We need a machine that does screw weight sounding by itself, for the soil survey crews who check house plots before the foundation is designed. Today two people hang weights and turn rods by hand all day. I want one person to walk the machine on to the plot on its own crawler, set it up and let it work to JIS A 1221: load steps up to 1 kN, half turns counted, the standard 33 by 200 screw point on 19 mm rod, 10 m deep. The rod drive should give 130 N m and 210 at the stall, at 155 degrees a second. The lifting drive needs 2.1 kN, or 3.15 for a short pull, at 160 mm/s. Site power is 100 V and it may draw 1 kW. One red button must cut both test drives.

It has to pass a 1.1 m gap beside a house and stand no more than 1.9 m high at work. For the van it must get down to 2.2 m long and 1.6 m high, weigh under 450 kg, and climb a 15 degree ramp at walking pace, 4 km/h at most. Plots are muddy and up to 3 degrees out of level both ways. Nothing that gets lifted off at every move may weigh over 20 kg.

We'd build about 120 a year and sell at around ¥3.5 million, so parts and labour should stay under ¥1.9 million. We're a welding and sheet metal shop with a small machine room. There's no money for casting or moulding tools, and our heat treater takes one hardening step per piece.

## Design

**How the load gets on to the rod**

The test wants 50 N to 1 kN on a rod that sinks when it likes. I could push with a motor and regulate the force, but a control fault could then overload the reading. I prefer dead weight: a carriage of about 103 kg rides a column and rests on the rod, and 103 x 9.81 = 1,010 N is the most it can press at rest. The smaller steps come from holding part of that back. Hanging plates step by step would keep a second person busy.

Both drives ride on the carriage, so their mass counts toward the 1 kN. Only 44 kg is loose plate: three flame-cut 40 mm weights of about 14.6 kg with their handles, under the 20 kg limit. They hang 185 mm beyond the rod on average. With the full load on the rod they offset part of the moment of the lift unit behind the column, which lowers the side load on the guides.

**Rod length, height and folding**

Stroke sets height. From the floor: 460 to the base's top, 30 of buffer, 340 of carriage, 780 of stroke and 30 of buffer make a 1,640 column, and the handle ends at 1,690. Metre rods would need 250 more, 1,940 in all, over the 1.9 m limit. So rods are 750 long. At the bottom of the stroke the next rod is screwed on above the chuck, and the carriage climbs over it.

Standing, the column is too tall for the van. A telescopic one needs a second set of rails, so I tilt it about the rear ends of its base legs. Laid flat, the rig would be 2.29 m long. At 60 degrees it is 1.96 m with the jacks wound in, and 1.40 m high. The plates come off first: with them, starting the tilt takes about 560 N at the top handle; without them, about 300 N.

**Column and lift**

The column is 100 x 100 x 4 hollow section with two bright drawn rails welded on. Even with the whole 3.15 kN taken at the rod, 324 mm from the rack, the moment is 1,020 N m: about 45 MPa at the column's window, with the rails left out, and 1.8 kN on each loaded cam follower, with followers 283 apart in height. Eccentric studs set the rollers to the rails, so the welded sleeve needs no machined faces. Its follower seats are reamed after folding, because bending moves holes.

For the climb, a cut rack is the obvious answer. The price aim decides for a 10B roller chain hung down the column's back, with a 1.5 mm strip behind it so that the sprocket can't push it out of mesh. It needs two laser-cut anchors and no gear cutting.

The lift motor gives 2.2 N m. Gears of 50:30 and 54:45 and a 20:1 planetary reducer make 40:1. At 85%, on the sprocket's 35.4 mm radius, that is 2.1 kN at 160 mm/s. One-way clutches in the train let the motor lift but never push. If the ground gives way, the carriage drops only as fast as the motor pays out. A magnetic powder clutch, geared to turn against the sinking, holds weight back: 960 N x 35.4 mm / 20 = 1.7 N m, of its 2.5.

The gears are hobbed and case hardened. Their case is milled from aluminium plate, with all its seats bored in one set-up; at 120 a year a casting pattern isn't on offer anyway.

**Turning the rod and weighing it**

A second 2.2 N m motor with a 50:1 gearbox and an 18:24 chain gives 130 N m at 89%, and 210 at the stall. A one-way clutch lets a sinking point spin ahead of the motor. The motor has a spring brake with a hand release. The motor shaft sees 98 N m rated, and one clutch bearing carries 85, so there are two.

Three 12 mm balls enter grooves in the rod. A ball's push through the groove's edge passes 8.8 mm from the rod's axis, so at the stall each pushes with at least 210 / (3 x 0.0088) = 7.95 kN, and the grooves are induction hardened. That uses up the one hardening step, so the 42CrMo4 bar is bought already tempered to 34 to 38 HRC. A sprung sleeve locks the balls. While plain rod holds them out the sleeve can't rise, so the chuck latches itself when the grooves arrive.

The rods join flush at 19 mm with M16 x 1.5. The 14 mm relief under the stud sees 16 x 210,000 / (π x 14³) = 390 MPa in shear, against about 540 at yield. A thicker stud would thin the socket, whose wall is already only 1.5 mm.

A washer load cell sits in the chuck housing between two thrust bearings. If the shaft nut clamped that stack, it would preload the cell. Two flanged spacers therefore meet end to end inside the cell and take the nut's force. They stand 51.0 apart between flanges over a 50.7 stack, which leaves 0.3 end play. Push goes through the cell alone. A two-vane flag under a proximity switch counts half turns.

**The carrier**

A trailing cord is no way to drive up a ramp, so travel has its own 2.6 kW petrol engine. Belt and gearbox give 1.56 x 33, which is 3.5 km/h. The ramp takes about 1.35 kN with rolling drag, or 180 N m at the tracks, against 375 before losses.

Side plates, deck and base are laser-cut plate, sawn tube and bar, welded. The idlers hang 99 mm outside 6 mm side plates, which would flex in a skid turn. A 10 mm doubler behind each axle slot and a 40 x 60 x 3 cross tube between them carry that moment.

Four M30 jacks swing down at the deck's corners. The feet touch the ground with 108 mm of travel left at full thread. Three degrees both ways over 1,404 by 524 needs 101. Beside the engine bay each side of the deck frame carries a rear jack alone. A 32 mm tube of 3 mm wall would be near its yield there, so those two are solid 32 mm bar in S355, with a section modulus of 5,460 mm³ against the tube's 2,740. The deck tubes are 2 mm S235.

**Wiring, assembly, service**

The control box is folded 1.5 mm sheet on a 4 mm back plate that carries the inverters. It stands in a tray and lifts out once unplugged. One 24-core cable runs along the deck and loops freely to the carriage, and a conduit goes on to the turning motor. The red button opens the contactor ahead of both inverters, and the spring brakes of both motors close.

The chuck is built on the bench. The load cell's lead goes up a milled groove in the housing as the cell goes in. The carriage slides over the column before the top handle closes it. Then the lift unit and chuck unit bolt on, each on its own plate, and each comes off the same way. The bearings of the idlers and track rollers are sealed against mud.

**Check against the brief**

- Load to 1 kN: missed by the friction in the guides and the lift train, as the estimated 103 kg leaves only 10 N over for it; each step is set by calibration. The plates must thicken by the rest of the friction measured, and their arms, already full, lengthen to suit: 1 mm on all three adds about 11 N. At the 50 N step the cell sees only about 7 N, because the turning parts' weight bypasses it. That is the weakest reading, to be tested. At 0.14% of the cell's 5 kN it is lost in the usual error of such cells, so a cell of smaller range, and a spring to carry the turning parts, have to be worked out first.
- Half turns, rod and point: met, with the two-vane flag, 19 mm rod and a bought 33 by 200 point.
- One person: missed until the column has a damper. Past balance the column drops toward the walker, and when raised it drops further, on to the deck. The damper must work both ways, and its force, stroke and mounts are still to be worked out. The rest is to be tested, above all the 300 N that starts the tilt.
- Depth 10 m: met with the fifteen rods that go with each machine, which put the tip at 139 + 14 x 750 = 10,639 mm. Fourteen would stop at 9,889.
- Rod drive: 130 N m and 155 degrees a second met; the 210 N m stall is to be tested. There the two clutch bearings, 170 N m together, see about 160. Rods screwed up dry at the stall press the socket with about 74 kN on 82 mm², 900 MPa before torsion against a yield of 940. That is almost no margin, so the socket must be worked out with its torsion before release, and the bar bought harder if the sum passes yield. An overload flares a socket before it twists off a stud.
- Lifting drive: 2.1 kN and 160 mm/s met. The 3.15 kN peak is to be tested: it puts 111 N m on a reducer rated at 110, so the maker must give a short-time rating that covers it, or a larger one goes in. Carriage and rods use 1.26 kN of the pull, so the plates come off to free a stuck string.
- 100 V, 1 kW: met with one motor at full load at a time; the true draw is to be tested. Together they give 0.8 kW at their shafts and at 75% efficiency would take 1.07 kW, so the controller bars hoisting while the rod is driven. One motor takes 0.4 / 0.75 = 0.53 kW, or 0.6 with the 24 V supply. That leaves 0.4 kW for the lift motor, which only pays out while the rod turns.
- Stop button: met with the control box's lid open, it cuts both drives and both spring brakes close. A shut lid covers the button, so the lid needs a switch that does the same; the model has none yet. Without a brake the turning motor would run down by itself, and a glove in the chuck would still be wound in. That brake has a hand release, because the one-way clutch won't let the chuck turn back while it is closed.
- 1.1 m gap: met, 0.97 m with a jack foot turned cornerwise.
- 1.9 m at work: met, 1.69 m, or up to 1.80 with the jacks raised.
- Folded 2.2 by 1.6 m: met, 1.96 by 1.40. Room for the walker is missed: the top handle then overhangs the grips by about 210 mm at 1.35 m height, and the walker has to mind it. The handlebars must be 400 mm longer; the grips then end 190 mm behind it, at 2.15 m folded. Their tubes have to be worked out afresh, for 1.7 times the moment at their feet, and the shift lever, which also sets the parking brake, has to move back within reach.
- Under 450 kg: to be weighed; 380 kg estimated, or about 405 with the rods. Plates thickened to 20 kg would add 16, which leaves 29 for the damper and the longer handlebars.
- Ramp and pace: pull met, 180 N m of the 375 before losses, and pace met, 3.5 km/h of the 4 allowed; tipping on the ramp to be tested.
- 3 degrees both ways: met where the ground holds the feet, with 7 mm of travel to spare. In soft mud a foot that sinks further needs a board under it. At 3 kN on one rear jack a side tube of 3 mm wall would be near 340 MPa of 355. A bent one can tip the rig, and the usual 1.5 on yield asks for 1.5 x 340 / 355 = 1.44 times its section modulus. The solid bar has twice that of the tube and sees about 340 x 2,740 / 5,460 = 171 MPa, an estimate to be tested.
- 20 kg lifts: met at 14.6 kg a plate, to be checked for the thickened ones. With the 10 N in hand they stay under 20 kg up to 10 + 3 x 5.4 x 9.81 = 169 N of friction. The control box, about 24 kg, stays in its tray for a move.
- ¥1.9 million: not costed; parts and labour have to be priced at 120 a year before release. The chain rack, bought motors and gearboxes, and laser-cut weldments without casting tools serve it.

**Not yet safe to stand beside, nor heavy enough**

The damper, the lid's switch, the longer handlebars, the thicker plates with their longer arms, and the load cell of smaller range with its spring aren't in the model that follows. All of them hold up its release.

design.py (build123d, millimetres) builds the pieces and their assembly, and ends with product, the parts list, where each made piece names the folder of its shop programs. Its other words: bodies: what moves as one, the first standing still; joins: how the copies of a body hold; joints: a tree, each at 0 in the pose drawn; stops: copies that meet at the end of a range; couples: gears, screws, belts and cables; springs: their two ends; cables: drawn only; order: each copy with the way it comes from, and how far; show: about six seconds of the product at work; beside: lies by the product; digs: goes into the ground; yearly: how many are made in a year; spec: the ratings, loads, sizes and flows of such a product; drives: what moves each axis; tools: tool points with their payload. Part 1 of 5:

FILE: design.py
"""Automatic screw weight sounding machine on a walk-behind crawler.

x runs from the weights (-) to the handlebar (+). The column stands at x = y = 0 and the control box on the -y side.
"""

import math
from contextlib import contextmanager
from functools import cache

from build123d import *


X, Y, Z = Vector(1, 0, 0), Vector(0, 1, 0), Vector(0, 0, 1)
ADD, CUT = Mode.ADD, Mode.SUBTRACT
BOTH = (-1, 1)
EDGE_BREAK = 0.3  # on the open cut edges of pieces that are too large or too thin to tumble


def polar(radius, angle, centre=(0, 0)):
    return centre[0] + radius * math.cos(math.radians(angle)), centre[1] + radius * math.sin(math.radians(angle))


def ring_of(radius, count, first=0, centre=(0, 0)):
    return [polar(radius, first + 360 * k / count, centre) for k in range(count)]


def grid(xs, ys):
    return [(x, y) for x in xs for y in ys]


# ---------------------------------------------------------------- crawler
TRACK_Y, TRACK_W, TRACK_PITCH, TRACK_LINKS, TRACK_TEETH = 210, 180, 60, 38, 14
WHEEL_R, CARCASS, LUG_H = 125, 17, 18
AXLE_Z = WHEEL_R + CARCASS + LUG_H
IDLER_X, WHEELBASE = -105, TRACK_PITCH * (TRACK_LINKS - TRACK_TEETH) / 2
DRIVE_X = IDLER_X + WHEELBASE
RIM_IN, RIM_W, RIM_T, DISC_IN, DISC_T, HUB_D, SPOKES, TRACK_SPROCKET_T = 28, 34, 5, 31, 6, 64, 6, 12
IDLER_HUB_HALF, DRIVE_HUB_HALF = 65, 50
FRAME_Y, FRAME_T, FRAME_TOP, FRAME_LOW, FRAME_FRONT, FRAME_REAR = 105, 6, 335, 110, -165, 790
FRAME_OUT = FRAME_Y + FRAME_T
AXLE_SLOT_W, AXLE_SLOT = 20.5, [((IDLER_X - 15, AXLE_Z), (IDLER_X + 10, AXLE_Z))]
DOUBLER, DOUBLER_T = (IDLER_X - 45, IDLER_X + 90, AXLE_Z - 40, AXLE_Z + 40), 10  # x from, to, z from, to
DOUBLER_Y = FRAME_Y - DOUBLER_T
IDLER_TUBE_X, IDLER_TUBE_W, IDLER_TUBE_H, IDLER_TUBE_WALL, IDLER_TUBE_VENT = IDLER_X + 60, 40, 60, 3, 4
BEARER_X, BEARER_W, BEARER_H = (-130, 380), 40, 30
BOGIE_X, BOGIE_Z, BOGIE_HALF, BOGIE_GAP, BOGIE_T, ROLLER_R = IDLER_X + WHEELBASE / 2, 150, 95, 134, 6, 55
ROLLER_Z = CARCASS + LUG_H + ROLLER_R
GEARBOX_BOLTS = [polar(50, a) for a in (35, -25, 205)]
GEARBOX_INPUT, GEARBOX_RATIO, BULL_WHEEL_D, INPUT_CASE_D = (-70, 60), 33, 148, 110
ENGINE_X, ENGINE_Z, CRANK_H = 690, FRAME_TOP + FRAME_T, 106
ENGINE_FEET = grid((-90, 60), (-46, 30))
BELT_Y, ENGINE_PULLEY_R, GEARBOX_PULLEY_R = 82, 36, 56
BELT_TAKE_UP = 16  # the engine slides this far each way to fit and tighten the belt
GUARD_SCREWS = [(560, 324), (730, 324)]
BAR_Y, BAR_D, BAR_WALL, BAR_R, BAR_SLOPE, BAR_Z, BAR_END = 218, 25.4, 3.2, 60, 55, 820, 1050
BAR_LOW = FRAME_TOP + BEARER_H / 2
BAR_KNEE = 810


def bar_x(z):
    return BAR_KNEE - (BAR_Z - z) / math.tan(math.radians(BAR_SLOPE))


HANDLEBAR = [(BEARER_X[1] + BEARER_W / 2 + FRAME_T, 0, BAR_LOW), (bar_x(BAR_LOW), 0, BAR_LOW), (BAR_KNEE, 0, BAR_Z), (BAR_END, 0, BAR_Z)]
DASH_T, DASH_TOP = 2, BAR_Z + BAR_D / 2
LEVER_X, GRIP_L, LEVER_PIVOT = 895, 112, (12, -30)

# ---------------------------------------------------------------- deck and outriggers
DECK_Z, DECK_T, DECK_FRONT, DECK_REAR, DECK_HALF = 400, 3, -495, 835, 330
NOTCH_X, NOTCH_HALF, BAY_X, BAY_HALF = -200, 125, 445, 240
TUBE, TUBE_WALL = 32, 2
TUBE_Z, INNER_Y = DECK_Z - DECK_T - TUBE / 2, NOTCH_HALF + TUBE / 2
DECK_BOLTS = grid(BEARER_X, (-INNER_Y, INNER_Y))
DECK_SLEEVE, ARM_SLEEVE, SLEEVE_PLAY = (20, 12), (10, 7), 0.2  # outside and bore of the sleeves that keep a bolt from crushing a tube, welded in and dressed flush
ARM, ARM_L, ARM_X, ARM_BOLTS = 25, 225, (-50, 180, 330, 700), (45, 200)
BOX_TRAY, TOOL_TRAY, TRAY_T = (-110, 232, -602, -320, 70), (262, 770, -588, -338, 48), 2  # x from, to, y from, to, height
CHUTE = [(310, 0), (520, 0), (590, 80), (675, 305), (650, 370), (540, 370), (255, 90)]  # x, height over the deck
CHUTE_Y, CHUTE_W = 244, 80
RIGGER_Y, RIGGER_IN, RIGGER_UP, RIGGER_OFF = 262, 25, 40, 62  # pivot: inside the deck's end, over the deck; tube over the pivot
RIGGER_D, RIGGER_BORE, RIGGER_FROM, RIGGER_L, LUG_T = 42, 31, -15, 210, 6
EAR = (100, 10)
JACK_D, JACK_PITCH, JACK_FROM, JACK_L, FOOT, FOOT_T = 30, 3.5, -100, 350, 140, 5
JACK_TRAVEL = DECK_Z + RIGGER_UP - (JACK_FROM + JACK_L + FOOT_T)
NUT_D, NUT_SKIRT, NUT_L, WING_D, WING_L, SOCKET_FROM, SOCKET_L, SOCKET_SCREW, SOCKET_D = 54, 14, 38, 12, 44, -75, 45, 18, 48
CLAMP_X, CLAMP_Y, CLAMP_W, CLAMP_T = -312, 258, 36, 8

# ---------------------------------------------------------------- base and column
LEG, LEG_WALL, LEG_HALF, BASE_W, LEG_MITRE = 60, 2.5, 390, 434, 40
LEG_Y, BASE_TOP, BASE_IN = (BASE_W - LEG) / 2, DECK_Z + LEG, BASE_W / 2 - LEG
PIVOT_X, PIVOT_Z, TILT, CRADLE_T = 340, DECK_Z + LEG / 2, 60, 10
CROSS, CROSS_X, SEAT_T = 40, (-220, -75, 75), 12
COLUMN, COLUMN_WALL, COLUMN_TOP, PLUG_T = 100, 4, 1640, 16
COLUMN_BOLTS = grid((-28, 28), (-28, 28))
WINDOW_Z, WINDOW_W, WINDOW_H = 895, 76, 50
RAIL_W, RAIL_H, RAIL_FROM = 30, 32, BASE_TOP + 15
RAIL_OUT = COLUMN / 2 + RAIL_H
TOP_Z, TOP_BAR_D, TOP_BAR_L, TOP_PLATE_T = DECK_Z + 1290, 26.9, 400, 6
TOP_POST_H = TOP_Z - TOP_BAR_D - COLUMN_TOP - TOP_PLATE_T
BUFFER_D, BUFFER_H = 20, 30
LOW_BUFFERS, TOP_BUFFERS = [(0, -104), (0, 104)], [(36, -72), (36, 72)]
PITCH, ROLLER_D, CHAIN_IN, CHAIN_OUT, CHAIN_H, CHAIN_PIN = 15.875, 10.16, 9.65, 19.6, 14.7, 5.08  # ISO 606 10B-1
RACK_X, RACK_LINKS, RACK_BELOW, ANCHOR_T, ANCHOR_HOLE = 59, 61, 22, 8, 8.5
ANCHOR_PLAY = (ANCHOR_HOLE - CHAIN_PIN) / 2  # the chain hangs on the upper anchor, and has this play each way in the lower one
REST_ALONG, REST_BAR, REST_Y, REST_LEAN, REST_POST, REST_FOOT_T = 660, (30, 10, 270), 85, 15, 25, 5
REST_AT = polar(REST_ALONG, 90 - TILT, polar(PIVOT_X - RACK_X - CHAIN_H / 2 - REST_BAR[1], 180 - TILT, (PIVOT_X, PIVOT_Z)))  # the bar's underside
REST_FOOT_Z = DASH_TOP + DASH_T + REST_FOOT_T
REST_POST_L = (REST_AT[1] - REST_FOOT_Z) / math.cos(math.radians(REST_LEAN))
REST_X = REST_AT[0] + REST_POST_L * math.sin(math.radians(REST_LEAN))
REST_BOLTS = [(REST_X + 6, -118), (REST_X + 6, 118)]

# ---------------------------------------------------------------- carriage
BEAM_Z, BEAM_H, BEAM_FRONT, BEAM_REAR, BEAM_IN, BEAM_T, RIB_X = 765, 70, -390, 166, 110, 4, (-70, 72)
TOP_T, TOP_HALF = 6, 120
BEAM_TOP = BEAM_Z + BEAM_H + TOP_T
SLEEVE_X, SLEEVE_Y, SLEEVE_IN, SLEEVE_T, SLEEVE_TOP, FLANGE_T = 54, 100, 56, 5, 1105, 6
FOLLOWER_D, FOLLOWER_Z, PAD_T, SHIM_T = 30, (797, 1080), 11.3, 1.5
FOLLOWER_X = (RAIL_W + FOLLOWER_D) / 2
LIFT_RANGE = (BASE_TOP + BUFFER_H - BEAM_Z, COLUMN_TOP - BUFFER_H - SLEEVE_TOP)
LIMIT_Y, LIMIT_Z, DOG_T, SENSOR_GAP = -35, (788, 816), 3, 1.2
GRAB_X, GRAB_Y, GRAB_SPAN = -186, 100, 116
WEIGHT_W, WEIGHT_H, WEIGHT_T, WEIGHT_CORNER, WEIGHT_Z, WEIGHT_COUNT = 224, 230, 40, 40, 833, 3
HOOK_D, HOOK_R, HOOK_Y, NOTCH_H = 20, 30, 106, 71
HOOK_Z = BEAM_TOP + HOOK_D / 2
WEIGHT_ARM = [(-290, 0, HOOK_Z), (-530, 0, HOOK_Z), (-548, 0, HOOK_Z + 42)]
BAIL_D, BAIL_SPAN, BAIL_OUT = 12, 106, 30

# ---------------------------------------------------------------- chuck; heights are from the floor
ROD_X, ROD_D, ROD_L, ROD_TOP, STUD_L, POINT_L = -265, 19, 750, 1036, 20, 200
ROD_THREAD, ROD_PITCH, RELIEF_D, RELIEF_L, RELIEF_R = 16, 1.5, 14, 4, 0.8  # the rods' joint, and the rounded relief under its stud
PLATE_T, PLATE_FRONT, PLATE_REAR, PLATE_HALF = 8, -345, -62, 88
PLATE_TOP = BEAM_TOP + PLATE_T
PLATE_SCREWS = grid((-325, -85), (-80, 80))
HOUSING_D, HOUSING_TOP, HOUSING_SCREWS, HOUSING_TAP = 88, 930, ring_of(37.5, 6), 16
CHUCK_SEAT, CHUCK_BORE, CHUCK_NECK, CHUCK_TOP, CHUCK_LOW, COLLAR_TOP = 35, 19.5, 38, 1022, 785, 937
LOW_BEARING_Z, SPACER_FLANGE, CELL_Z, CELL_D, CELL_BORE, CELL_H = 845, 3, 875, 60, 42, 20
END_PLAY = 0.3  # of the chuck shaft between its thrust bearings; it is drawn pushed up, on the load cell
BALL_D, BALL_R, BALL_Z, GROOVE_L = 12, 13, 984, 50
SLEEVE_LOW, SPRING_TOP, CAP_Z, SLEEVE_TRAVEL = 952, 975, 1006, 15
CAP_PIN_Z = (CAP_Z + CHUCK_TOP) / 2
CHAIN_Z, TOOTH_T, CHUCK_TEETH, MOTOR_TEETH, DRIVE_LINKS, CHAIN_CENTRES = 801.5, 9, 24, 18, 38, 134.1
TURN_X = ROD_X + CHAIN_CENTRES
TURN_SCREWS, ELBOW_L, ELBOW_ANGLE, COUNTER_WAY = grid((-45, 45), (-45, 45)), 30, -25, (62, 22)
COUNTER_AT, COUNTER_COVER, COUNTER_SCREW = (ROD_X + 10, -55), (-292, -232, -86, -46, 84), (-280, -72)

# ---------------------------------------------------------------- lift unit; points are (x, z)
LIFT_TEETH, MODULE, REDUCER_RATIO, TRAIN_LEAN = 14, 1.5, 20, 75
PINION_N, DRIVE_N, STOPPER_N, TRANSMISSION_N, IDLER_N, INPUT_N = 30, 50, 45, 54, 24, 36
LIFT_R = LIFT_TEETH * PITCH / 2 / math.pi
OUT_AT = (RACK_X + LIFT_R, 905)
OUT_TO_MID, MID_TO_MOTOR = MODULE * (STOPPER_N + TRANSMISSION_N) / 2, MODULE * (PINION_N + DRIVE_N) / 2
OUT_TO_IDLER, MID_TO_IDLER = MODULE * (IDLER_N + INPUT_N) / 2, MODULE * (IDLER_N + DRIVE_N) / 2
MID_AT = polar(OUT_TO_MID, TRAIN_LEAN, OUT_AT)
MOTOR_AT = polar(MID_TO_MOTOR, TRAIN_LEAN, MID_AT)
IDLER_AT = polar(OUT_TO_IDLER, TRAIN_LEAN - math.degrees(math.acos((OUT_TO_IDLER**2 + OUT_TO_MID**2 - MID_TO_IDLER**2) / (2 * OUT_TO_IDLER * OUT_TO_MID))), OUT_AT)
RACK_Z = OUT_AT[1] - RACK_BELOW * PITCH
SOLE_T = 6
SOLE_TOP = BEAM_TOP + SOLE_T
CASE_Y, CASE_WALL, CASE_DEEP, COVER_T = 102, 10, 50, 10
COVER_Y = CASE_Y + CASE_DEEP
CASE, CASE_R, POCKET, POCKET_R = (42, 176, SOLE_TOP, 1083), 8, (50, 168, 859, 1075), 12
COVER_SCREWS, COVER_DOWELS = [(46, 965), (46, 1062), (172, 1062), (172, 965), (172, 872), (66, 853)], [(46, 1015), (172, 918)]
REDUCER_SCREWS, MOTOR_SCREWS, CLUTCH_SCREWS = ring_of(31, 4, TRAIN_LEAN - 45), ring_of(37.5, 4, TRAIN_LEAN - 45), ring_of(44, 4, 50)
LIFT_PLANE, POWDER_PLANE, GEAR_W = 119, 137, 12
CASE_FEET, BLOCK_FEET = [(x, 128) for x in (85, 120, 155)], [(OUT_AT[0] + dx, -36) for dx in (-22, 22)]  # points are (x, y)
BLOCK_Y, BLOCK_T, BLOCK_HALF, BLOCK_REACH = -28, 16, 33, 40
SOLE_SCREWS, LOCK_KNOB = grid((100, 146), (-62, 62)), (36, -119)
JUNCTION, JUNCTION_WAY, SHEET_T = (70, 176, -160, -74, 128), (150, 905), 1.5
JUNCTION_SCREWS, JUNCTION_BACK_SCREWS = [(95, -140), (152, -140)], [(135, -52), (165, -52)]
PLUG_AT, CONDUIT_AT = (-116, 944), (-135, 945)  # (y, z) on the junction box
PLUG_SCREWS = grid((-36, 36), (-15, 15))
SPROCKET_GUARD_SCREWS, JUNCTION_EARTH = grid([192], (-14, 14)), (-96, 890)
CARRY_X, CARRY_Y, CARRY_SPAN, CARRY_H = 198, 10, 110, 238
SIDE_HANDLE_Z, SIDE_HANDLE_SPAN = 960, 80

BOX_L, BOX_W, BOX_H, BOX_FOOT, BACK_T, FLOOR_T, LID_H, LIP = 305, 248, 372, 8, 4, 3, 42, 1.8
BOX_AT = Vector(-97, -594, DECK_Z + TRAY_T + BOX_FOOT)
BUTTONS, GREEN_BUTTONS = grid((142, 179, 216), (48, 101)), [(249, 130), (249, 180)]
STOP_AT, BUZZER_AT, TOGGLE_AT = (262, 55), (236, 220), (203, 153)
DISPLAY_AT, DISPLAY_SIZE, KEYPAD_AT, KEYPAD_SIZE = (96, 192), (140, 104), (69, 76), (110, 110)
PANEL_SCREWS = [(16, 362), (230, 362)]  # (y, z) in the end walls
DOOR, DOOR_DEEP, DOOR_SCREWS, DOOR_LOCK = (9, 296, 64, 255), 10, grid((27, 278), (80, 222)), (238, 108)
FLAP, FLAP_HINGES, FLAP_AXIS, FLAP_KNOB = (22, 276, 276, 330), (60, 240), (-4, 272), (160, 306)
HATCH, HATCH_SCREWS = (10, 242, 168, 286), [(88, 246), (226, 246)]
BOX_PLUG_AT, INLET_AT, BOX_HANDLE_AT, BOX_HANDLE_SPAN, LATCH_AT = (82, 104), (218, 82), (150, 322), 150, (44, 322)
LID_AXIS, LID_HINGES, LID_STOPS = (BOX_W + 4, BOX_H + LID_H + 5), (62, 202), [(40, 200), (265, 200)]
SHELF_Z, SHELF_W, PRINTER_X = 274, 78, 150
# On the back wall: middle (x, z), and size (width, height, depth)
INVERTERS, INVERTER = [(60, 222), (138, 222)], (68, 128, 132)
SUPPLY_AT, SUPPLY, CONTACTOR_AT, CONTACTOR = (202, 222), (40, 110, 100), (260, 222), (45, 96, 80)
BREAKER_AT, BREAKER, FILTER_AT, FILTER = (72, 70), (36, 100, 70), (128, 70), (56, 100, 45)
RESISTOR_AT, RESISTOR_L = (105, 320), 140
BOARD_AT, BOARD, BOARD_POST = (232, 75), (120, 90), 10
BOARD_HOLES = grid((-55, 55), (-40, 40))
# Middle and number of poles of each plug on the board. No two have the same series and poles, so a lead fits only its own
BOARD_PLUGS = {"supply": (-43, -37, 2), "contactor": (-32, -37, 2), "stop": (-20, -37, 2), "tester": (6, -37, 13), "load cell": (40, -37, 4), "inverters": (-49, 20, 3),
               "display": (-38, 37, 6), "keypad": (-14, 37, 8), "buttons": (14, 37, 9), "printer": (40, 37, 5)}
REEL_AT, REEL_TURN, REEL_PLUG = (612, -712), 25, (470, -925)

# ================================================================ the parts list
S235, S355, C45, ALLOY, ALU, DC01 = "mild steel S235", "structural steel S355", "steel C45", "alloy steel 42CrMo4", "aluminium 6061-T6", "steel DC01"
GREEN, WHITE, TEAL, BLACK, ZINC, DARK = "#92cc8e paint", "#e6e3d6 paint", "#1f8a70 paint", "#232426 paint", "zinc steel", "blackened steel"
GEAR_STEEL = "case-hardening steel 16MnCr5"
GREY, RUBBER = "#8e959c paint", "black rubber"
PIECES = {}


def listed(entry):
    def register(make):
        folder = make.__name__.removeprefix("make_")
        PIECES[folder.replace("_", " ").capitalize()] = entry if "bought" in entry else {"folder": folder, **entry}
        return cache(make)

    return register


def made(material, finish, **more):
    return listed({"material": material, "finish": finish, **more})


def bought(name, finish, grams, material="steel", **more):
    return listed({"bought": name, "finish": finish, "grams": grams, "material": material, **more})


def thread(d, pitch, start, end, male=False):
    return {"male": male, "d": d, "pitch": pitch, "from": list(start), "to": list(end)}


def tapped(d, spots, z0, z1):
    return [thread(d, COARSE[d], (*spot, z0), (*spot, z1)) for spot in spots]


COARSE = {3: 0.5, 4: 0.7, 5: 0.8, 6: 1, 8: 1.25, 10: 1.5, 12: 1.75, 14: 2, 16: 2, 20: 2.5}
PLAN, SIDE, END = Plane.XY, Plane.XZ, Plane.YZ  # sketch planes: (x, y) up z; (x, z) along -y; (y, z) along x


# ================================================================ features, used inside BuildPart
def figure(points, plane=PLAN):
    """A polygon; a third number rounds that corner."""
    with BuildSketch(plane, mode=Mode.PRIVATE) as sketch:
        corners = [p[:2] for p in points]
        area = sum(a[0] * b[1] - b[0] * a[1] for a, b in zip(corners, corners[1:] + corners[:1]))
        Polygon(*(corners if area > 0 else corners[::-1]), align=None)
        for p in points:
            if len(p) > 2 and p[2]:
                fillet(sketch.vertices().sort_by_distance((p[0], p[1], 0))[0], p[2])
    return sketch.sketch


def prism(points, z0, z1, plane=PLAN, mode=ADD):
    extrude(figure(points, plane.offset(z0)), amount=z1 - z0, dir=plane.z_dir, mode=mode)


def block(x0, x1, y0, y1, z0, z1, r=0, plane=PLAN, mode=ADD):
    prism([(x0, y0, r), (x1, y0, r), (x1, y1, r), (x0, y1, r)], z0, z1, plane, mode)


def discs(d, spots, z0, z1, plane=PLAN, mode=ADD):
    with BuildSketch(plane.offset(z0), mode=Mode.PRIVATE) as sketch:
        with Locations(*spots):
            Circle(d / 2)
    extrude(sketch.sketch, amount=z1 - z0, dir=plane.z_dir, mode=mode)


def holes(d, spots, z0, z1, plane=PLAN):
    discs(d, spots, z0, z1, plane, CUT)


def slots(width, pairs, z0, z1, plane=PLAN, mode=CUT):
    """Round-ended slots, each between two centres."""
    with BuildSketch(plane.offset(z0), mode=Mode.PRIVATE) as sketch:
        for a, b in pairs:
            with Locations(((a[0] + b[0]) / 2, (a[1] + b[1]) / 2)):
                SlotCenterToCenter(math.dist(a, b), width, rotation=bearing(a, b))
    extrude(sketch.sketch, amount=z1 - z0, dir=plane.z_dir, mode=mode)


def bearing(a, b):
    return math.degrees(math.atan2(b[1] - a[1], b[0] - a[0]))


def hexagon(across, z0, z1, mode=ADD):
    prism(ring_of(across / math.sqrt(3), 6), z0, z1, mode=mode)


def turned(profile, mode=ADD, plane=PLAN):
    """Revolves (diameter, z) points about the plane's normal."""
    rim = [(p[0] / 2, *p[1:]) for p in profile]
    section = [(0, rim[0][1])] * (rim[0][0] > 0) + rim + [(0, rim[-1][1])] * (rim[-1][0] > 0)
    revolve(figure(section, Plane(plane.origin, plane.x_dir, -plane.y_dir)), Axis(plane.origin, plane.z_dir), mode=mode)


def steps(z, *lengths, ends=(0.5, 0.5), inside=False):
    """A stepped profile from (diameter, end z) pairs, with a lead-in chamfer at each end."""
    points = []
    for d, to in lengths:
        points += [(d, z), (d, to)]
        z = to
    way = 2 if inside else -2
    (d0, z0), (d1, z1) = points[0], points[-1]
    first = [(d0 + way * ends[0], z0), (d0, z0 + ends[0])] if ends[0] else [points[0]]
    last = [(d1, z1 - ends[1]), (d1 + way * ends[1], z1)] if ends[1] else [points[-1]]
    return first + points[1:-1] + last


def centre_hole(z, way=-1):
    """For the tailstock, in the end face at z."""
    turned([(2.9, z), (0, z + 2.5 * way)], CUT)


def radial(angle, z):
    """A sketch plane whose normal points away from the z axis; its x runs along z."""
    return Plane((0, 0, z), Z, (*polar(1, angle), 0))


def folded(points, t, r=None):
    """The section of a folded strip: the points are one face, and the metal lies to their left."""
    r, ways = r or t, [Vector(b[0] - a[0], b[1] - a[1]).normalized() for a, b in zip(points, points[1:])]
    face, back = [], []
    for k, p in enumerate(points):
        a, b = ways[max(k - 1, 0)], ways[min(k, len(ways) - 1)]
        q = Vector(*p) + Vector(-a.Y - b.Y, a.X + b.X) * (t / (1 + a.dot(b)))
        radii = (0, 0) if k in (0, len(ways)) else (r + t, r) if a.cross(b).Z > 0 else (r, r + t)
        face.append((*p, radii[0]))
        back.append((q.X, q.Y, radii[1]))
    return face + back[::-1]


def tray(x0, x1, y0, y1, height, t, walls="SENW"):
    """A floor at z = 0 with folded walls and relieved corners; S is the wall at y0, E that at x1."""
    bend, gap = 2 * t, t + 0.2
    inset = {w: bend * (w in walls) for w in "SENW"}
    clear = {w: gap * (w in walls) for w in "SENW"}
    block(x0 + inset["W"], x1 - inset["E"], y0 + inset["S"], y1 - inset["N"], 0, t)
    for wall in walls:
        edge, way = {"S": (y0, 1), "N": (y1, -1), "W": (x0, 1), "E": (x1, -1)}[wall]
        line = [(edge, height), (edge, 0), (edge + way * 3 * t, 0)][::way]
        if wall in "SN":
            prism(folded(line, t), x0 + inset["W"], x1 - inset["E"], END)
            block(x0 + clear["W"], x1 - clear["E"], edge, edge + way * t, bend + t, height)
        else:
            prism(folded(line, t), -y1 + inset["N"], -y0 - inset["S"], SIDE)
            block(edge, edge + way * t, y0 + clear["S"], y1 - clear["N"], bend + t, height)


def brush(part, t):
    """Breaks the long cut edges of a sheet piece of that thickness; the blank comes off the laser without this."""
    cut_faces = part.faces().filter_by(lambda face: 2 * face.area <= t * sum(edge.length for edge in face.edges()))
    chamfer(cut_faces.edges().filter_by(lambda edge: edge.length > 5 * t), EDGE_BREAK)


def box_tube(w, h, wall, x0, x1, mitres=(0, 0)):
    """Hollow section along x, w across y; a mitre leans the cut toward +x on the +y side."""
    block(-w / 2, w / 2, -h / 2, h / 2, x0 - w, x1 + w, 2 * wall, END)
    block(wall - w / 2, w / 2 - wall, wall - h / 2, h / 2 - wall, x0 - w, x1 + w, wall, END, CUT)
    a, b = (w * math.tan(math.radians(m)) for m in mitres)
    prism([(x0 - a, -w), (x1 - b, -w), (x1 + b, w), (x0 + a, w)], -h, h, mode=Mode.INTERSECT)


def round_tube(d, bore, length):
    discs(d, [(0, 0)], 0, length)
    holes(bore, [(0, 0)], 0, length)


def bent(points, d, radius, wall=0):
    """Rod or tube along a line of corner points."""
    with BuildLine(mode=Mode.PRIVATE) as path:
        FilletPolyline(*points, radius=radius)
    with BuildSketch(Plane(points[0], z_dir=Vector(points[1]) - Vector(points[0])), mode=Mode.PRIVATE) as section:
        Circle(d / 2)
        if wall:
            Circle(d / 2 - wall, mode=CUT)
    sweep(section.sketch, path.wire())


def bow(span, height):
    """The corner points of a U handle that stands on z = 0."""
    return [(-span / 2, 0, 0), (-span / 2, 0, height), (span / 2, 0, height), (span / 2, 0, 0)]


def tapped_bow(points, d, radius, tap):
    """A bent handle with a tapped hole (size, depth) in each end."""
    bent(points, d, radius)
    holes(tap[0], [points[0][:2], points[-1][:2]], 0, tap[1])


def toothed(flank, count, z0, z1, seat=None):
    """A wheel from one flank (three points, root to tip, on the +y side of a tooth, or of a roller seat, at +x)."""

    def spun(p, k, side=1):
        return Vector(p[0], side * p[1], 0).rotate(Axis.Z, 360 * k / count)

    with BuildSketch(PLAN.offset(z0), mode=Mode.PRIVATE) as sketch:
        with BuildLine():
            for k in range(count):
                for side in BOTH:
                    ThreePointArc(*(spun(p, k, side) for p in flank))
                if seat:
                    ThreePointArc(spun(flank[0], k, -1), spun((seat, 0), k), spun(flank[0], k))
                    Line(spun(flank[2], k), spun(flank[2], k + 1, -1))
                else:
                    Line(spun(flank[2], k, -1), spun(flank[2], k))
                    Line(spun(flank[0], k), spun(flank[0], k + 1, -1))
        make_face()
    extrude(sketch.sketch, amount=z1 - z0, dir=Z)


BACKLASH = 0.12


def spur_teeth(count, z0, z1):
    """Involute teeth of 20 degrees."""
    pitch = MODULE * count / 2
    base = pitch * math.cos(math.radians(20))

    def point(r):
        pressure = math.acos(min(base / r, 1))
        half = (math.pi * MODULE / 2 - BACKLASH) / (2 * pitch) + math.tan(math.radians(20)) - math.radians(20) - math.tan(pressure) + pressure
        return polar(r, math.degrees(half))

    toothed([point(pitch - 1.25 * MODULE), point(pitch), point(pitch + MODULE)], count, z0, z1)


def chain_teeth(count, radius):
    """Teeth for 10B chain, centred on z = 0."""
    seat, reach = ROLLER_D / 2 + 0.12, math.sqrt(14 / radius)
    flank = [(radius * (math.cos(a) + a * math.sin(a)) - seat * math.sin(a), radius * (math.sin(a) - a * math.cos(a)) + seat * math.cos(a)) for a in (0, reach * 0.7, reach)]
    toothed(flank, count, -TOOTH_T / 2, TOOTH_T / 2, seat=radius - seat)


def chain_radius(count):
    return PITCH / 2 / math.sin(math.pi / count)


def chain_links(pins, closed, rollers):
    """Roller chain in the plane z = 0 through the pins' places; it starts with an outer link."""
    links = list(zip(pins, pins[1:] + pins[:1] * closed))
    discs(CHAIN_PIN, pins, -CHAIN_OUT / 2, CHAIN_OUT / 2)
    discs(ROLLER_D, rollers, -CHAIN_IN / 2, CHAIN_IN / 2)
    for side in BOTH:
        slots(CHAIN_H, links[1::2], *sorted((side * CHAIN_IN / 2, side * 6.6)), mode=ADD)
        slots(CHAIN_H - 1, links[::2], *sorted((side * 6.6, side * 8.3)), mode=ADD)


KEYS = {12: (4, 4, 2.5), 14: (5, 5, 3), 20: (6, 6, 3.5), 22: (4, 4, 2.5), 25: (8, 7, 4), 35: (10, 8, 5)}  # ISO 773 by shaft: width, height, depth in the shaft


def keyway_top(d):
    return d / 2 + KEYS[d][1] - KEYS[d][2] + 0.3


def hub_keyway(d, z0, z1):
    block(0, keyway_top(d), -KEYS[d][0] / 2, KEYS[d][0] / 2, z0, z1, mode=CUT)


def shaft_key(d, z0, z1, mode=ADD):
    """A round-ended key on the +x side of a shaft along z; with CUT, its seat."""
    w, h, deep = KEYS[d]
    slots(w, [((z0 + w / 2, 0), (z1 - w / 2, 0))], d / 2 - deep, d / 2 - deep + h, radial(0, 0), mode)


def grille(d, z0, z1, plane=PLAN):
    """Ring slots between six spokes, sunk into a fan cowl."""
    with BuildSketch(plane.offset(z0), mode=Mode.PRIVATE) as sketch:
        for k in range(4):
            Circle(d / 2 - k * d / 10)
            Circle(d / 2 - k * d / 10 - d / 15, mode=CUT)
        for angle in (0, 60, 120):
            Rectangle(d + 2, 3, rotation=angle, mode=CUT)
    extrude(sketch.sketch, amount=z1 - z0, dir=plane.z_dir, mode=CUT)


def cushion(x0, x1, y0, y1, z0, z1, r, edge, plane=PLAN):
    """A rounded block whose top edge is rounded too."""
    with BuildPart(mode=Mode.PRIVATE) as lump:
        block(x0, x1, y0, y1, z0, z1, r, plane)
        fillet(lump.faces().sort_by(Axis(plane.origin, plane.z_dir))[-1].edges(), edge)
    add(lump.part)


O = [(0, 0)]

# ================================================================ standard parts
FLATS, HEX_HEAD, NUT_H = {4: 7, 6: 10, 8: 13, 10: 16, 12: 18, 16: 24, 20: 30}, {6: 4, 8: 5.3, 10: 6.4, 12: 7.5}, {4: 3.2, 6: 5.2, 8: 6.8, 10: 8.4, 12: 10.8, 16: 14.8, 20: 18}
CAP_HEAD, PAN_HEAD = {3: 5.5, 4: 7, 5: 8.5, 6: 10, 8: 13, 10: 16, 12: 18}, {3: (5.6, 2.4), 4: (8, 3.1), 5: (9.5, 3.7)}
BEARINGS = {"608": (8, 22, 7), "6001": (12, 28, 8), "6004": (20, 42, 12), "6007": (35, 62, 14), "6205": (25, 52, 15)}
SEAT_TIGHT = 0.02  # an N7 seat for an outer ring
CLINCH = {4: (7.9, 5.4), 5: (8.7, 6.4)}


@cache
def make_screw(kind, d, length):
    with BuildPart() as part:
        turned(steps(-length, (d, 0), ends=(min(0.12 * d, 0.6), 0)))
        if kind == "Cap screw":
            turned(steps(0, (CAP_HEAD[d], d), ends=(0, 0.09 * d)))
            hexagon(0.8 * d, 0.45 * d, d, CUT)
        elif kind == "Hex bolt":
            hexagon(FLATS[d], 0, HEX_HEAD[d])
        elif kind == "Pan screw":
            across, high = PAN_HEAD[d]
            turned([(across, 0), (across, 0.45 * high), (0.6 * across, high)])
            block(-0.45 * d, 0.45 * d, -0.4, 0.4, high / 2, high, mode=CUT)
            block(-0.4, 0.4, -0.45 * d, 0.45 * d, high / 2, high, mode=CUT)
        elif kind == "Sunk screw":
            turned([(d, -0.62 * d), (2.24 * d, 0)])
            hexagon(0.65 * d, -0.4 * d, 0, CUT)
        else:
            hexagon(d / 2, -0.39 * length, 0, CUT)
    return part.part


@cache
def make_nut(kind, d):
    with BuildPart() as part:
        if kind == "Clinch nut":
            turned(steps(-0.9, (CLINCH[d][1], 0), (CLINCH[d][0], 2), ends=(0, 0)))
        else:
            hexagon(FLATS[d], 0, d / 2 if kind in ("Thin nut", "Sensor nut") else NUT_H[d])
        if kind == "Lock nut":
            turned([(0.94 * FLATS[d], NUT_H[d]), (0.8 * FLATS[d], NUT_H[d] + 0.3 * d)])
        holes(d, O, -1, 2 * d)
    return part.part


@cache
def make_bearing_ring(size, ring):
    bore, outside, width = BEARINGS[size]
    land = bore + 0.32 * (outside - bore)
    with BuildPart() as part:
        if ring == "inner":
            round_tube(land, bore, width)
        else:
            turned(steps(0, (outside, width), ends=(0.3, 0.3)))
            holes(land + 0.6, O, 0, width)
    return part.part


@cache
def make_key(shaft, length):
    with BuildPart() as part:
        shaft_key(shaft, 0, length)
    return part.part


@cache
def make_dowel(d, length):
    with BuildPart() as part:
        turned(steps(0, (d, length), ends=(d / 10, d / 10)))
    return part.part


# ================================================================ crawler
@made(S355, BLACK)
def make_frame_side():
    with BuildPart() as part:
        prism([(FRAME_FRONT, FRAME_LOW, 25), (DRIVE_X + 75, FRAME_LOW, 25), (FRAME_REAR, FRAME_TOP - 45, 20), (FRAME_REAR, FRAME_TOP), (FRAME_FRONT, FRAME_TOP)], 0, FRAME_T)
        slots(57, [((DRIVE_X, AXLE_Z), (DRIVE_X, 0))], 0, FRAME_T)
        slots(AXLE_SLOT_W, AXLE_SLOT, 0, FRAME_T)
        for x in (-40, 220):
            block(x, x + 220, 205, 295, 0, FRAME_T, 30, mode=CUT)
        holes(30.4, [(BOGIE_X, BOGIE_Z)], 0, FRAME_T)
        holes(11, [(DRIVE_X + x, AXLE_Z + z) for x, z in GEARBOX_BOLTS], 0, FRAME_T)
        holes(6, GUARD_SCREWS, 0, FRAME_T)
    return part.part


@made(S355, BLACK)
def make_axle_doubler():
    """Carries the stub axle's moment from its slot to the cross tube."""
    with BuildPart() as part:
        block(*DOUBLER, 0, DOUBLER_T, 10)
        slots(AXLE_SLOT_W, AXLE_SLOT, 0, DOUBLER_T)
    return part.part


@made(S235, BLACK)
def make_idler_cross_tube():
    """Welded shut at both ends, and vented underneath."""
    with BuildPart() as part:
        box_tube(IDLER_TUBE_W, IDLER_TUBE_H, IDLER_TUBE_WALL, -DOUBLER_Y, DOUBLER_Y)
        holes(IDLER_TUBE_VENT, O, -IDLER_TUBE_H / 2, 0)
    return part.part


@made(S235, BLACK)
def make_bearer():
    with BuildPart() as part:
        box_tube(BEARER_W, BEARER_H, TUBE_WALL, -DECK_HALF, DECK_HALF)
        chamfer(part.edges().filter_by(END), EDGE_BREAK)
        holes(DECK_SLEEVE[0] + SLEEVE_PLAY, grid((-INNER_Y, INNER_Y), [0]), -BEARER_H, BEARER_H)
    return part.part


@made(S235, BLACK)
def make_bearer_sleeve():
    with BuildPart() as part:
        round_tube(DECK_SLEEVE[0], 10, BEARER_H)
    return part.part


@made(S235, BLACK)
def make_engine_plate():
    with BuildPart() as part:
        block(-120, FRAME_REAR - ENGINE_X, -FRAME_Y - 3, FRAME_Y + 3, 0, FRAME_T, 4)
        slots(22, [((-130, BELT_Y), (-10, BELT_Y))], 0, FRAME_T)
        slots(9, [((x - BELT_TAKE_UP, y), (x + BELT_TAKE_UP, y)) for x, y in ENGINE_FEET], 0, FRAME_T)
    return part.part


@made(S235, BLACK)
def make_bogie_tube():
    with BuildPart() as part:
        round_tube(30, 17, 2 * (TRACK_Y - BOGIE_GAP / 2 - BOGIE_T))
    return part.part


@made(S235, BLACK)
def make_bogie_spacer():
    with BuildPart() as part:
        round_tube(30, 17, BOGIE_GAP)
    return part.part


@made(S235, WHITE)
def make_bogie_plate():
    with BuildPart() as part:
        low = ROLLER_Z - BOGIE_Z
        half = [(BOGIE_HALF - 8, low - 26, 10), (BOGIE_HALF + 30, low - 6, 14), (BOGIE_HALF - 28, 26, 90)]
        prism([*half, *[(-x, z, r) for x, z, r in half[::-1]], (0, -16, 90)], 0, BOGIE_T)
        holes(16.5, O, 0, BOGIE_T)
        holes(11, [(-BOGIE_HALF, low), (BOGIE_HALF, low)], 0, BOGIE_T)
    return part.part


TIE_ROD_L = 610


@bought(f"ROD M16x{TIE_ROD_L}", ZINC, 800)
def make_bogie_rod():
    with BuildPart() as part:
        discs(16, O, -TIE_ROD_L, 0)
    return part.part


TRACK_ROLLER = "track roller 110 x 124 with sealed bearings"


@bought(TRACK_ROLLER, BLACK, 2200)
def make_roller_shell():
    with BuildPart() as part:
        edge = RIM_IN + RIM_W
        turned(steps(-edge, (2 * ROLLER_R, -RIM_IN), (50, RIM_IN), (2 * ROLLER_R, edge), ends=(3, 3)))
        holes(20.1, O, -edge, edge)
    return part.part


@bought(TRACK_ROLLER, "steel", 300, threads=tapped(10, O, BOGIE_GAP / 2, 42) + tapped(10, O, -BOGIE_GAP / 2, -42))
def make_roller_axle():
    with BuildPart() as part:
        edge = RIM_IN + RIM_W + 0.2
        turned(steps(-BOGIE_GAP / 2, (26, -edge), (20, edge), (26, BOGIE_GAP / 2)))
        holes(10, O, 42, BOGIE_GAP / 2)
        holes(10, O, -BOGIE_GAP / 2, -42)
    return part.part


@made(S235, BLACK)
def make_tension_lug():
    with BuildPart() as part:
        prism([(0, -15), (30, -15, 5), (30, 15, 5), (0, 15)], 0, 10)
        holes(10, [(16, 0)], 0, 10)
    return part.part


# The stub axle's origin lies on the frame's outer face.
AXLE_SHOULDER = TRACK_Y - IDLER_HUB_HALF - FRAME_OUT
AXLE_CLIP = AXLE_SHOULDER + 2 * IDLER_HUB_HALF
STUB_AXLE = steps(DOUBLER_Y - FRAME_OUT - 27, (20, -4), (16.5, 0), (40, AXLE_SHOULDER - 3), (32, AXLE_SHOULDER), (25, AXLE_CLIP), (23.9, AXLE_CLIP + 1.3), (25, AXLE_CLIP + 6), ends=(1.8, 1))


@made(C45, "steel")
def make_stub_axle():
    with BuildPart() as part:
        turned(STUB_AXLE)
        centre_hole(STUB_AXLE[-1][1])
    return part.part


@bought("shaft circlip DIN 471 25 x 1.2", DARK, 3, "spring steel", flexible=True)
def make_axle_circlip():
    with BuildPart() as part:
        round_tube(32, 23.9, 1.2)
        block(0, 20, -1.5, 1.5, 0, 1.2, mode=CUT)
    return part.part


IDLER_HUB = steps(-IDLER_HUB_HALF, (HUB_D, IDLER_HUB_HALF), ends=(1, 1))
IDLER_SEAT = BEARINGS["6205"][1] - SEAT_TIGHT
IDLER_HUB_BORE = steps(-IDLER_HUB_HALF, (IDLER_SEAT, 15 - IDLER_HUB_HALF), (45, IDLER_HUB_HALF - 15), (IDLER_SEAT, IDLER_HUB_HALF), inside=True)


@made(S235, BLACK)
def make_idler_hub():
    with BuildPart() as part:
        turned(IDLER_HUB)
        turned(IDLER_HUB_BORE, CUT)
    return part.part


DRIVE_HUB = steps(-DRIVE_HUB_HALF, (HUB_D, DRIVE_HUB_HALF), ends=(1, 1))
DRIVE_HUB_BORE = steps(-DRIVE_HUB_HALF, (25, 0), (44, DRIVE_HUB_HALF), inside=True)


@made(S355, BLACK)
def make_drive_hub():
    with BuildPart() as part:
        turned(DRIVE_HUB)
        turned(DRIVE_HUB_BORE, CUT)
        hub_keyway(25, -DRIVE_HUB_HALF, 0)
    return part.part


@bought("large washer ISO 7093 M10", ZINC, 12)
def make_hub_washer():
    with BuildPart() as part:
        round_tube(30, 10.5, 2.5)
    return part.part


@made(S235, BLACK)
def make_spoke_disc():
    with BuildPart() as part:
        round_tube(2 * (WHEEL_R - RIM_T) - 0.3, HUB_D + 0.4, DISC_T)
        for k in range(SPOKES):
            middle = 360 * k / SPOKES
            prism([(*polar(44, middle), 9), (*polar(114, middle - 23), 10), (*polar(111, middle), 80), (*polar(114, middle + 23), 10)], 0, DISC_T, mode=CUT)
    return part.part


@made(S235, BLACK)
def make_wheel_rim():
    with BuildPart() as part:
        round_tube(2 * WHEEL_R, 2 * (WHEEL_R - RIM_T), RIM_W)
    return part.part


@made(S355, BLACK)
def make_track_sprocket():
    with BuildPart() as part:
        root = WHEEL_R - 0.2
        toothed([polar(root, 6), polar(root + 8, 4.6), polar(root + 15, 2.4)], TRACK_TEETH, 0, TRACK_SPROCKET_T)
        holes(HUB_D + 0.4, O, 0, TRACK_SPROCKET_T)
        holes(52, ring_of(78, SPOKES), 0, TRACK_SPROCKET_T)
    return part.part


def track_stations(shift=0):
    """A plane at each link, on the track's inner face: x along the track, y across it, z outward. The drive wheel is at the origin."""
    straight, planes = (TRACK_LINKS - TRACK_TEETH) / 2, []
    for k in range(TRACK_LINKS):
        half, s = divmod(k + shift, TRACK_LINKS / 2)
        angle = -90 + 180 * half + 360 * min(s, TRACK_TEETH / 2) / TRACK_TEETH
        run = max(s - TRACK_TEETH / 2, 0) * TRACK_PITCH
        x, z = polar(WHEEL_R, angle, (run - straight * TRACK_PITCH if half else -run, 0))
        out = polar(1, angle)
        planes.append(Plane((x, 0, z), (out[1], 0, -out[0]), (out[0], 0, out[1])))
    return planes


@bought(f"rubber track {TRACK_W} x {TRACK_PITCH} x {TRACK_LINKS}", RUBBER, 12500, "rubber NR")
def make_track():
    with BuildPart() as part:
        axles = [((-WHEELBASE, 0), (0, 0))]
        slots(2 * (WHEEL_R + CARCASS), axles, -TRACK_W / 2, TRACK_W / 2, SIDE, ADD)
        slots(2 * WHEEL_R, axles, -TRACK_W / 2, TRACK_W / 2, SIDE)
        with BuildPart(mode=Mode.PRIVATE) as lug:
            prism([(-16, 12), (2, 12), (22, 58), (22, TRACK_W / 2 - 1), (2, TRACK_W / 2 - 1), (2, 58)], CARCASS - 4, CARCASS + LUG_H)
        with BuildPart(mode=Mode.PRIVATE) as horn:
            prism([(-12, 3), (-5, -20), (5, -20), (12, 3)], 13, 25, SIDE)
        add([plane * lug.part for plane in track_stations(0.25)] + [plane * lug.part.mirror(SIDE) for plane in track_stations(0.75)])
        add([plane * Pos(0, y, 0) * horn.part for plane in track_stations(0.5) for y in (0, 38)])
        with Locations(*[plane.offset(CARCASS / 2) for plane in track_stations()]):
            Box(34, 18, CARCASS + 8, mode=CUT)
        slots(2 * AXLE_Z, axles, -TRACK_W / 2, TRACK_W / 2, SIDE, Mode.INTERSECT)
    return part.part


GEARBOX = f"crawler gearbox {GEARBOX_RATIO}:1, forward and reverse, two steering clutches, parking brake"
GEARBOX_NOSE = TRACK_Y - DRIVE_HUB_HALF - 5


@bought(GEARBOX, GREY, 6500, "cast aluminium", threads=[thread(10, 1.5, (x, s * FRAME_Y, z), (x, s * (FRAME_Y - 12), z)) for x, z in GEARBOX_BOLTS for s in BOTH])
def make_gearbox_case():
    with BuildPart() as part:
        discs(BULL_WHEEL_D + 14, O, -44, 44, SIDE)
        slots(INPUT_CASE_D, [((0, 0), GEARBOX_INPUT)], -48, 48, SIDE, ADD)
        discs(56, O, -GEARBOX_NOSE, GEARBOX_NOSE, SIDE)
        discs(44, [GEARBOX_INPUT], -62, 0, SIDE)
        for s in BOTH:
            discs(124, O, *sorted((s * FRAME_Y, s * (FRAME_Y - 9))), SIDE)
            discs(18, GEARBOX_BOLTS, *sorted((s * FRAME_Y, s * (FRAME_Y - 12))), SIDE)
            holes(10, GEARBOX_BOLTS, *sorted((s * FRAME_Y, s * (FRAME_Y - 12))), SIDE)
        holes(2 * GEARBOX_PULLEY_R + 12, [GEARBOX_INPUT], -FRAME_Y, 12 - FRAME_Y, SIDE)
        holes(32.1, O, -GEARBOX_NOSE, GEARBOX_NOSE, SIDE)
        holes(20.1, [GEARBOX_INPUT], -62, 30, SIDE)
        holes(BULL_WHEEL_D + 2, O, -14.2, 14.2, SIDE)
        holes(37, [GEARBOX_INPUT], -14.2, 14.2, SIDE)
    return part.part


@bought(GEARBOX, "steel", 2900, threads=tapped(10, O, TRACK_Y - 0.5, TRACK_Y - 26))
def make_gearbox_output():
    with BuildPart() as part:
        turned(steps(0.3, (BULL_WHEEL_D, 14), (32, TRACK_Y - DRIVE_HUB_HALF), (25, TRACK_Y - 0.5)))
        shaft_key(25, TRACK_Y - 46, TRACK_Y - 6)
        holes(10, O, TRACK_Y - 26, TRACK_Y)
    return part.part

@bought(GEARBOX, "steel", 430)
def make_gearbox_input():
    with BuildPart() as part:
        turned(steps(-29, (20, -14), (35, 14), (20, BELT_Y + 10)))
        shaft_key(20, BELT_Y - 12, BELT_Y + 8)
    return part.part


def v_pulley(radius):
    turned([(34, -18), (34, -9), (2 * radius + 8, -9), (2 * radius + 8, -6.75), (2 * radius - 14, -2.77), (2 * radius - 14, 2.77), (2 * radius + 8, 6.75), (2 * radius + 8, 9)])
    holes(20, O, -18, 9)
    hub_keyway(20, -18, 9)
    holes(6, O, 0, 18, radial(90, -13.5))

PULLEY_SCREW = [thread(6, 1, (0, 17, -13.5), (0, 10, -13.5))]


@bought("V-belt pulley SPA 112, bore 20 with keyway", DARK, 900, "cast iron", threads=PULLEY_SCREW)
def make_gearbox_pulley():
    with BuildPart() as part:
        v_pulley(GEARBOX_PULLEY_R)
    return part.part


@bought("centrifugal clutch with V-belt pulley SPA 72, bore 20", DARK, 600, threads=PULLEY_SCREW)
def make_clutch_pulley():
    with BuildPart() as part:
        v_pulley(ENGINE_PULLEY_R)
    return part.part


INPUT_AT, CRANK_AT = (DRIVE_X + GEARBOX_INPUT[0], AXLE_Z + GEARBOX_INPUT[1]), (ENGINE_X, ENGINE_Z + CRANK_H)


@bought("wrapped V-belt, section A, 800 inside", RUBBER, 90, "rubber CR")
def make_v_belt():
    with BuildPart() as part:
        span, big, small = math.dist(INPUT_AT, CRANK_AT), GEARBOX_PULLEY_R, ENGINE_PULLEY_R
        lean = math.degrees(math.acos((big - small) / span))
        section = [(3.3, -6.5), (3.3, 6.5), (-4.7, 3.6), (-4.7, -3.6)]  # about the pitch line
        for centre, radius, start, arc in (((0, 0), big, lean, 360 - 2 * lean), ((span, 0), small, -lean, 2 * lean)):
            face = figure(section, Plane((*polar(radius, start, centre), 0), (*polar(1, start), 0), (*polar(1, start - 90), 0)))
            revolve(face, Axis((*centre, 0), Z), arc)
            extrude(face, amount=span * math.sin(math.radians(lean)), dir=(*polar(1, start - 90), 0))
    return part.part


@made(S235, BLACK)
def make_belt_guard():
    with BuildPart() as part:
        prism(folded([(FRAME_OUT + TRAY_T, 312), (FRAME_OUT + TRAY_T, 500), (68, 500)], TRAY_T), 520, 750, END)
        holes(6.6, GUARD_SCREWS, -FRAME_OUT - TRAY_T, -FRAME_OUT, SIDE)
    return part.part


ENGINE = "small petrol engine 120 cc, 2.6 kW at 3600 rpm, 7.3 N m, shaft 20 mm, recoil start"
CRANK = [(0, CRANK_H)]


@bought(ENGINE, "aluminium", 8600, "cast aluminium", threads=tapped(8, ENGINE_FEET, 0, 16))
def make_engine_block():
    with BuildPart() as part:
        block(-104, 74, -60, 44, 0, 18, 8)
        block(-70, 75, 18, 190, -60, 70, 30, SIDE)
        block(-50, 45, -60, 30, 190, 212, 8)
        barrel = Plane((0, -5, CRANK_H), Y, (-math.cos(math.radians(25)), 0, math.sin(math.radians(25))))
        block(-34, 34, -30, 30, 50, 180, 12, barrel)
        for k in range(9):
            block(-48, 48, -44, 44, 84 + 10 * k, 87 + 10 * k, 10, barrel)
        cushion(-38, 38, -36, 36, 180, 202, 14, 8, barrel)
        block(-190, -140, -140, -20, 180, 232, 10)
        block(-165, -125, 5, 45, 185, 234, 8)
        holes(20.1, CRANK, -60, 0, SIDE)
        holes(8, ENGINE_FEET, 0, 16)
    return part.part


@bought(ENGINE, "steel", 250)
def make_engine_shaft():
    with BuildPart() as part:
        turned(steps(1, (20, BELT_Y + 10)))
        shaft_key(20, BELT_Y - 12, BELT_Y + 8)
    return part.part


@bought(ENGINE, "#a3202c paint", 1300)
def make_engine_shroud():
    with BuildPart() as part:
        turned([(204, 70), (204, 135, 14), (156, 135), (156, 170, 12)], plane=Plane((0, 0, CRANK_H), X, -Y))
        block(-128, -60, 110, 200, 70, 125, 14, SIDE)
        slots(6, [(polar(40, a, CRANK[0]), polar(60, a, CRANK[0])) for a in range(0, 360, 15)], 164, 170, SIDE)
    return part.part


@bought(ENGINE, "black plastic", 40, "PP")
def make_engine_starter_grip():
    with BuildPart() as part:
        discs(14, [(-152, 150)], 66, 88, END)
        slots(20, [((-152, 125), (-152, 185))], 88, 104, END, ADD)
        holes(156, CRANK, 135, 170, SIDE)
    return part.part


@bought(ENGINE, "#e9ebec paint", 900)
def make_engine_tank():
    with BuildPart() as part:
        cushion(-78, 62, -158, 30, 246, 300, 36, 22)
        block(-81, 65, -161, 33, 242, 246, 38)
        cushion(-74, 58, -26, 154, -242, -212, 32, 14, Plane((0, 0, 0), X, -Z))
    return part.part


@bought(ENGINE, "chrome", 80)
def make_engine_tank_cap():
    with BuildPart() as part:
        turned([(50, 0), (50, 4), (62, 4), (62, 18, 5)])
        holes(10, ring_of(34, 8), 4, 18)
    return part.part


@bought(ENGINE, "black plastic", 450, "PP")
def make_engine_air_cleaner():
    with BuildPart() as part:
        block(-212, -116, -162, -70, 232, 244, 14)
        cushion(-209, -119, -159, -73, 244, 298, 12, 8)
        discs(12, [(-164, -116)], 298, 306)
        block(-180, -148, -118, -114, 304, 316)
    return part.part


@bought(ENGINE, "#3a3a3c paint", 1200)
def make_engine_silencer():
    with BuildPart() as part:
        cushion(-190, -90, -12, 78, 234, 300, 12, 8)
        discs(30, [(40, 262)], -215, -190, END)
        holes(24, [(40, 262)], -215, -195, END)
        slots(5, [((x, 8), (x, 58)) for x in range(-170, -100, 12)], 297, 300)
    return part.part


@made(S235, BLACK)
def make_handlebar_foot():
    """Spreads the handlebar's moment on to the bearer's top and bottom walls."""
    with BuildPart() as part:
        block(-35, 35, -BEARER_H / 2 - 2, BEARER_H / 2 + 2, 0, FRAME_T, 3)
    return part.part


@made(S355, TEAL)
def make_handlebar():
    with BuildPart() as part:
        bent(HANDLEBAR, BAR_D, BAR_R, BAR_WALL)
    return part.part


DASH_SHIFT = BAR_D / 2 / math.sin(math.radians(BAR_SLOPE))


@made(S235, TEAL)
def make_dash_panel(brushed=True):
    with BuildPart() as part:
        prism(folded([(bar_x(664) - DASH_SHIFT, 664), (bar_x(DASH_TOP) - DASH_SHIFT, DASH_TOP), (872, DASH_TOP)], DASH_T, 4), -BAR_Y - 4, BAR_Y + 4, SIDE)
        slope = Plane((bar_x(664) - DASH_SHIFT, 0, 664), Y, (-math.sin(math.radians(BAR_SLOPE)), 0, math.cos(math.radians(BAR_SLOPE))))
        prism([(-160, 10), (-135, -72, 8), (BAR_Y + 10, -72), (BAR_Y + 10, 10)], -5, 5, slope, CUT)
        if brushed:
            brush(part, DASH_T)
        holes(6.6, REST_BOLTS, DASH_TOP, DASH_TOP + DASH_T)
    return part.part


@bought("handlebar grip 25.4 x 112", RUBBER, 60, "rubber NR")
def make_grip():
    with BuildPart() as part:
        turned([(38, 0), (38, 5), (31, 7), (33, GRIP_L / 2), (31, GRIP_L - 8), (35, GRIP_L - 6), (35, GRIP_L, 3)])
        holes(0.97 * BAR_D, O, 0, GRIP_L - 4)
    return part.part


LEVER = "steering clutch lever with clamp for 25.4 tube"


@bought(LEVER, "black plastic", 90, "aluminium A380")
def make_lever_bracket():
    with BuildPart() as part:
        discs(36, O, -11, 11, END)
        prism([(-34, -22), (-11, -12), (11, -12), (24, -30, 6), (10, -44, 6), (-34, -36)], -9, 9, SIDE)
        holes(BAR_D, O, -40, 40, END)
        block(0, 30, -4.2, 4.2, -50, -18.5, mode=CUT)
        discs(6, [LEVER_PIVOT], -9, 9, SIDE)
    return part.part


@bought(LEVER, "black plastic", 60, "aluminium A380")
def make_lever_blade():
    with BuildPart() as part:
        prism([(3, -22, 3), (40, -26), (75, -52, 40), (132, -84, 2), (130, -93, 2), (68, -62, 40), (26, -48, 8), (3, -40, 3)], -4, 4, SIDE)
        holes(6.1, [LEVER_PIVOT], -4, 4, SIDE)
    return part.part


SHIFTER = "shift lever with detents and weld-on saddle for 25.4 tube, for a push-pull cable: forward, neutral, reverse, brake"
SHIFT_Z, SHIFT_PIVOT = 685, (0, -32)


@bought(SHIFTER, TEAL, 240)
def make_shift_bracket():
    with BuildPart() as part:
        prism([(-40, -8), (-40, -46, 6), (16, -46, 6), (16, -8)], -9, 9, SIDE)
        holes(BAR_D, O, -45, 45, END)
        discs(6, [SHIFT_PIVOT], 9, 16, SIDE)
        discs(10, [SHIFT_PIVOT], 14.2, 16, SIDE)
    return part.part


@bought(SHIFTER, "black plastic", 50, "aluminium A380")
def make_shift_lever():
    with BuildPart() as part:
        slots(12, [(SHIFT_PIVOT, (0, -95))], 9.2, 14, SIDE, ADD)
        with Locations((0, -11.6, -102)):
            Sphere(13)
        holes(6.1, [SHIFT_PIVOT], 9, 15, SIDE)
    return part.part


@made(S235, WHITE)
def make_rest_foot():
    with BuildPart() as part:
        block(REST_X - 22, REST_X + 26, -132, 132, 0, REST_FOOT_T, 5)
        holes(6.6, REST_BOLTS, 0, REST_FOOT_T)
    return part.part


REST_MITRES = (REST_LEAN, REST_LEAN - 90 + TILT)


@made(S235, WHITE)
def make_rest_post():
    with BuildPart() as part:
        box_tube(REST_POST, REST_POST, TUBE_WALL, 0, REST_POST_L, REST_MITRES)
    return part.part


@made(S235, WHITE)
def make_rest_rung():
    with BuildPart() as part:
        round_tube(16, 12, 2 * REST_Y - REST_POST)
    return part.part


@made(S235, WHITE)
def make_rest_bar():
    with BuildPart() as part:
        block(-REST_BAR[0] / 2, REST_BAR[0] / 2, -REST_BAR[2] / 2, REST_BAR[2] / 2, 0, REST_BAR[1], 5)
        holes(8, [(0, -118)], 0, REST_BAR[1])
    return part.part


@bought(f"rubber buffer {BUFFER_D} x {BUFFER_H}, stud M6 x 6", RUBBER, 16, "rubber NR", threads=[thread(6, 1, (0, 0, 0), (0, 0, -6), True)])
def make_buffer():
    with BuildPart() as part:
        turned(steps(-6, (6, 0), (BUFFER_D, BUFFER_H), ends=(0.5, 1)))
    return part.part


@bought("wing screw DIN 316 M8 x 16", ZINC, 20, threads=[thread(8, 1.25, (0, 0, 0), (0, 0, -16), True)])
def make_wing_screw():
    with BuildPart() as part:
        turned([(7, -16), (8, -15.5), (8, 0), (14, 0), (11, 9)])
        prism([(-6, 1), (6, 1), (20, 12, 4), (16, 21, 4), (0, 7), (-16, 21, 4), (-20, 12, 4)], -1.5, 1.5, SIDE)
    return part.part


# ================================================================ deck
DECK_L = DECK_REAR - DECK_FRONT
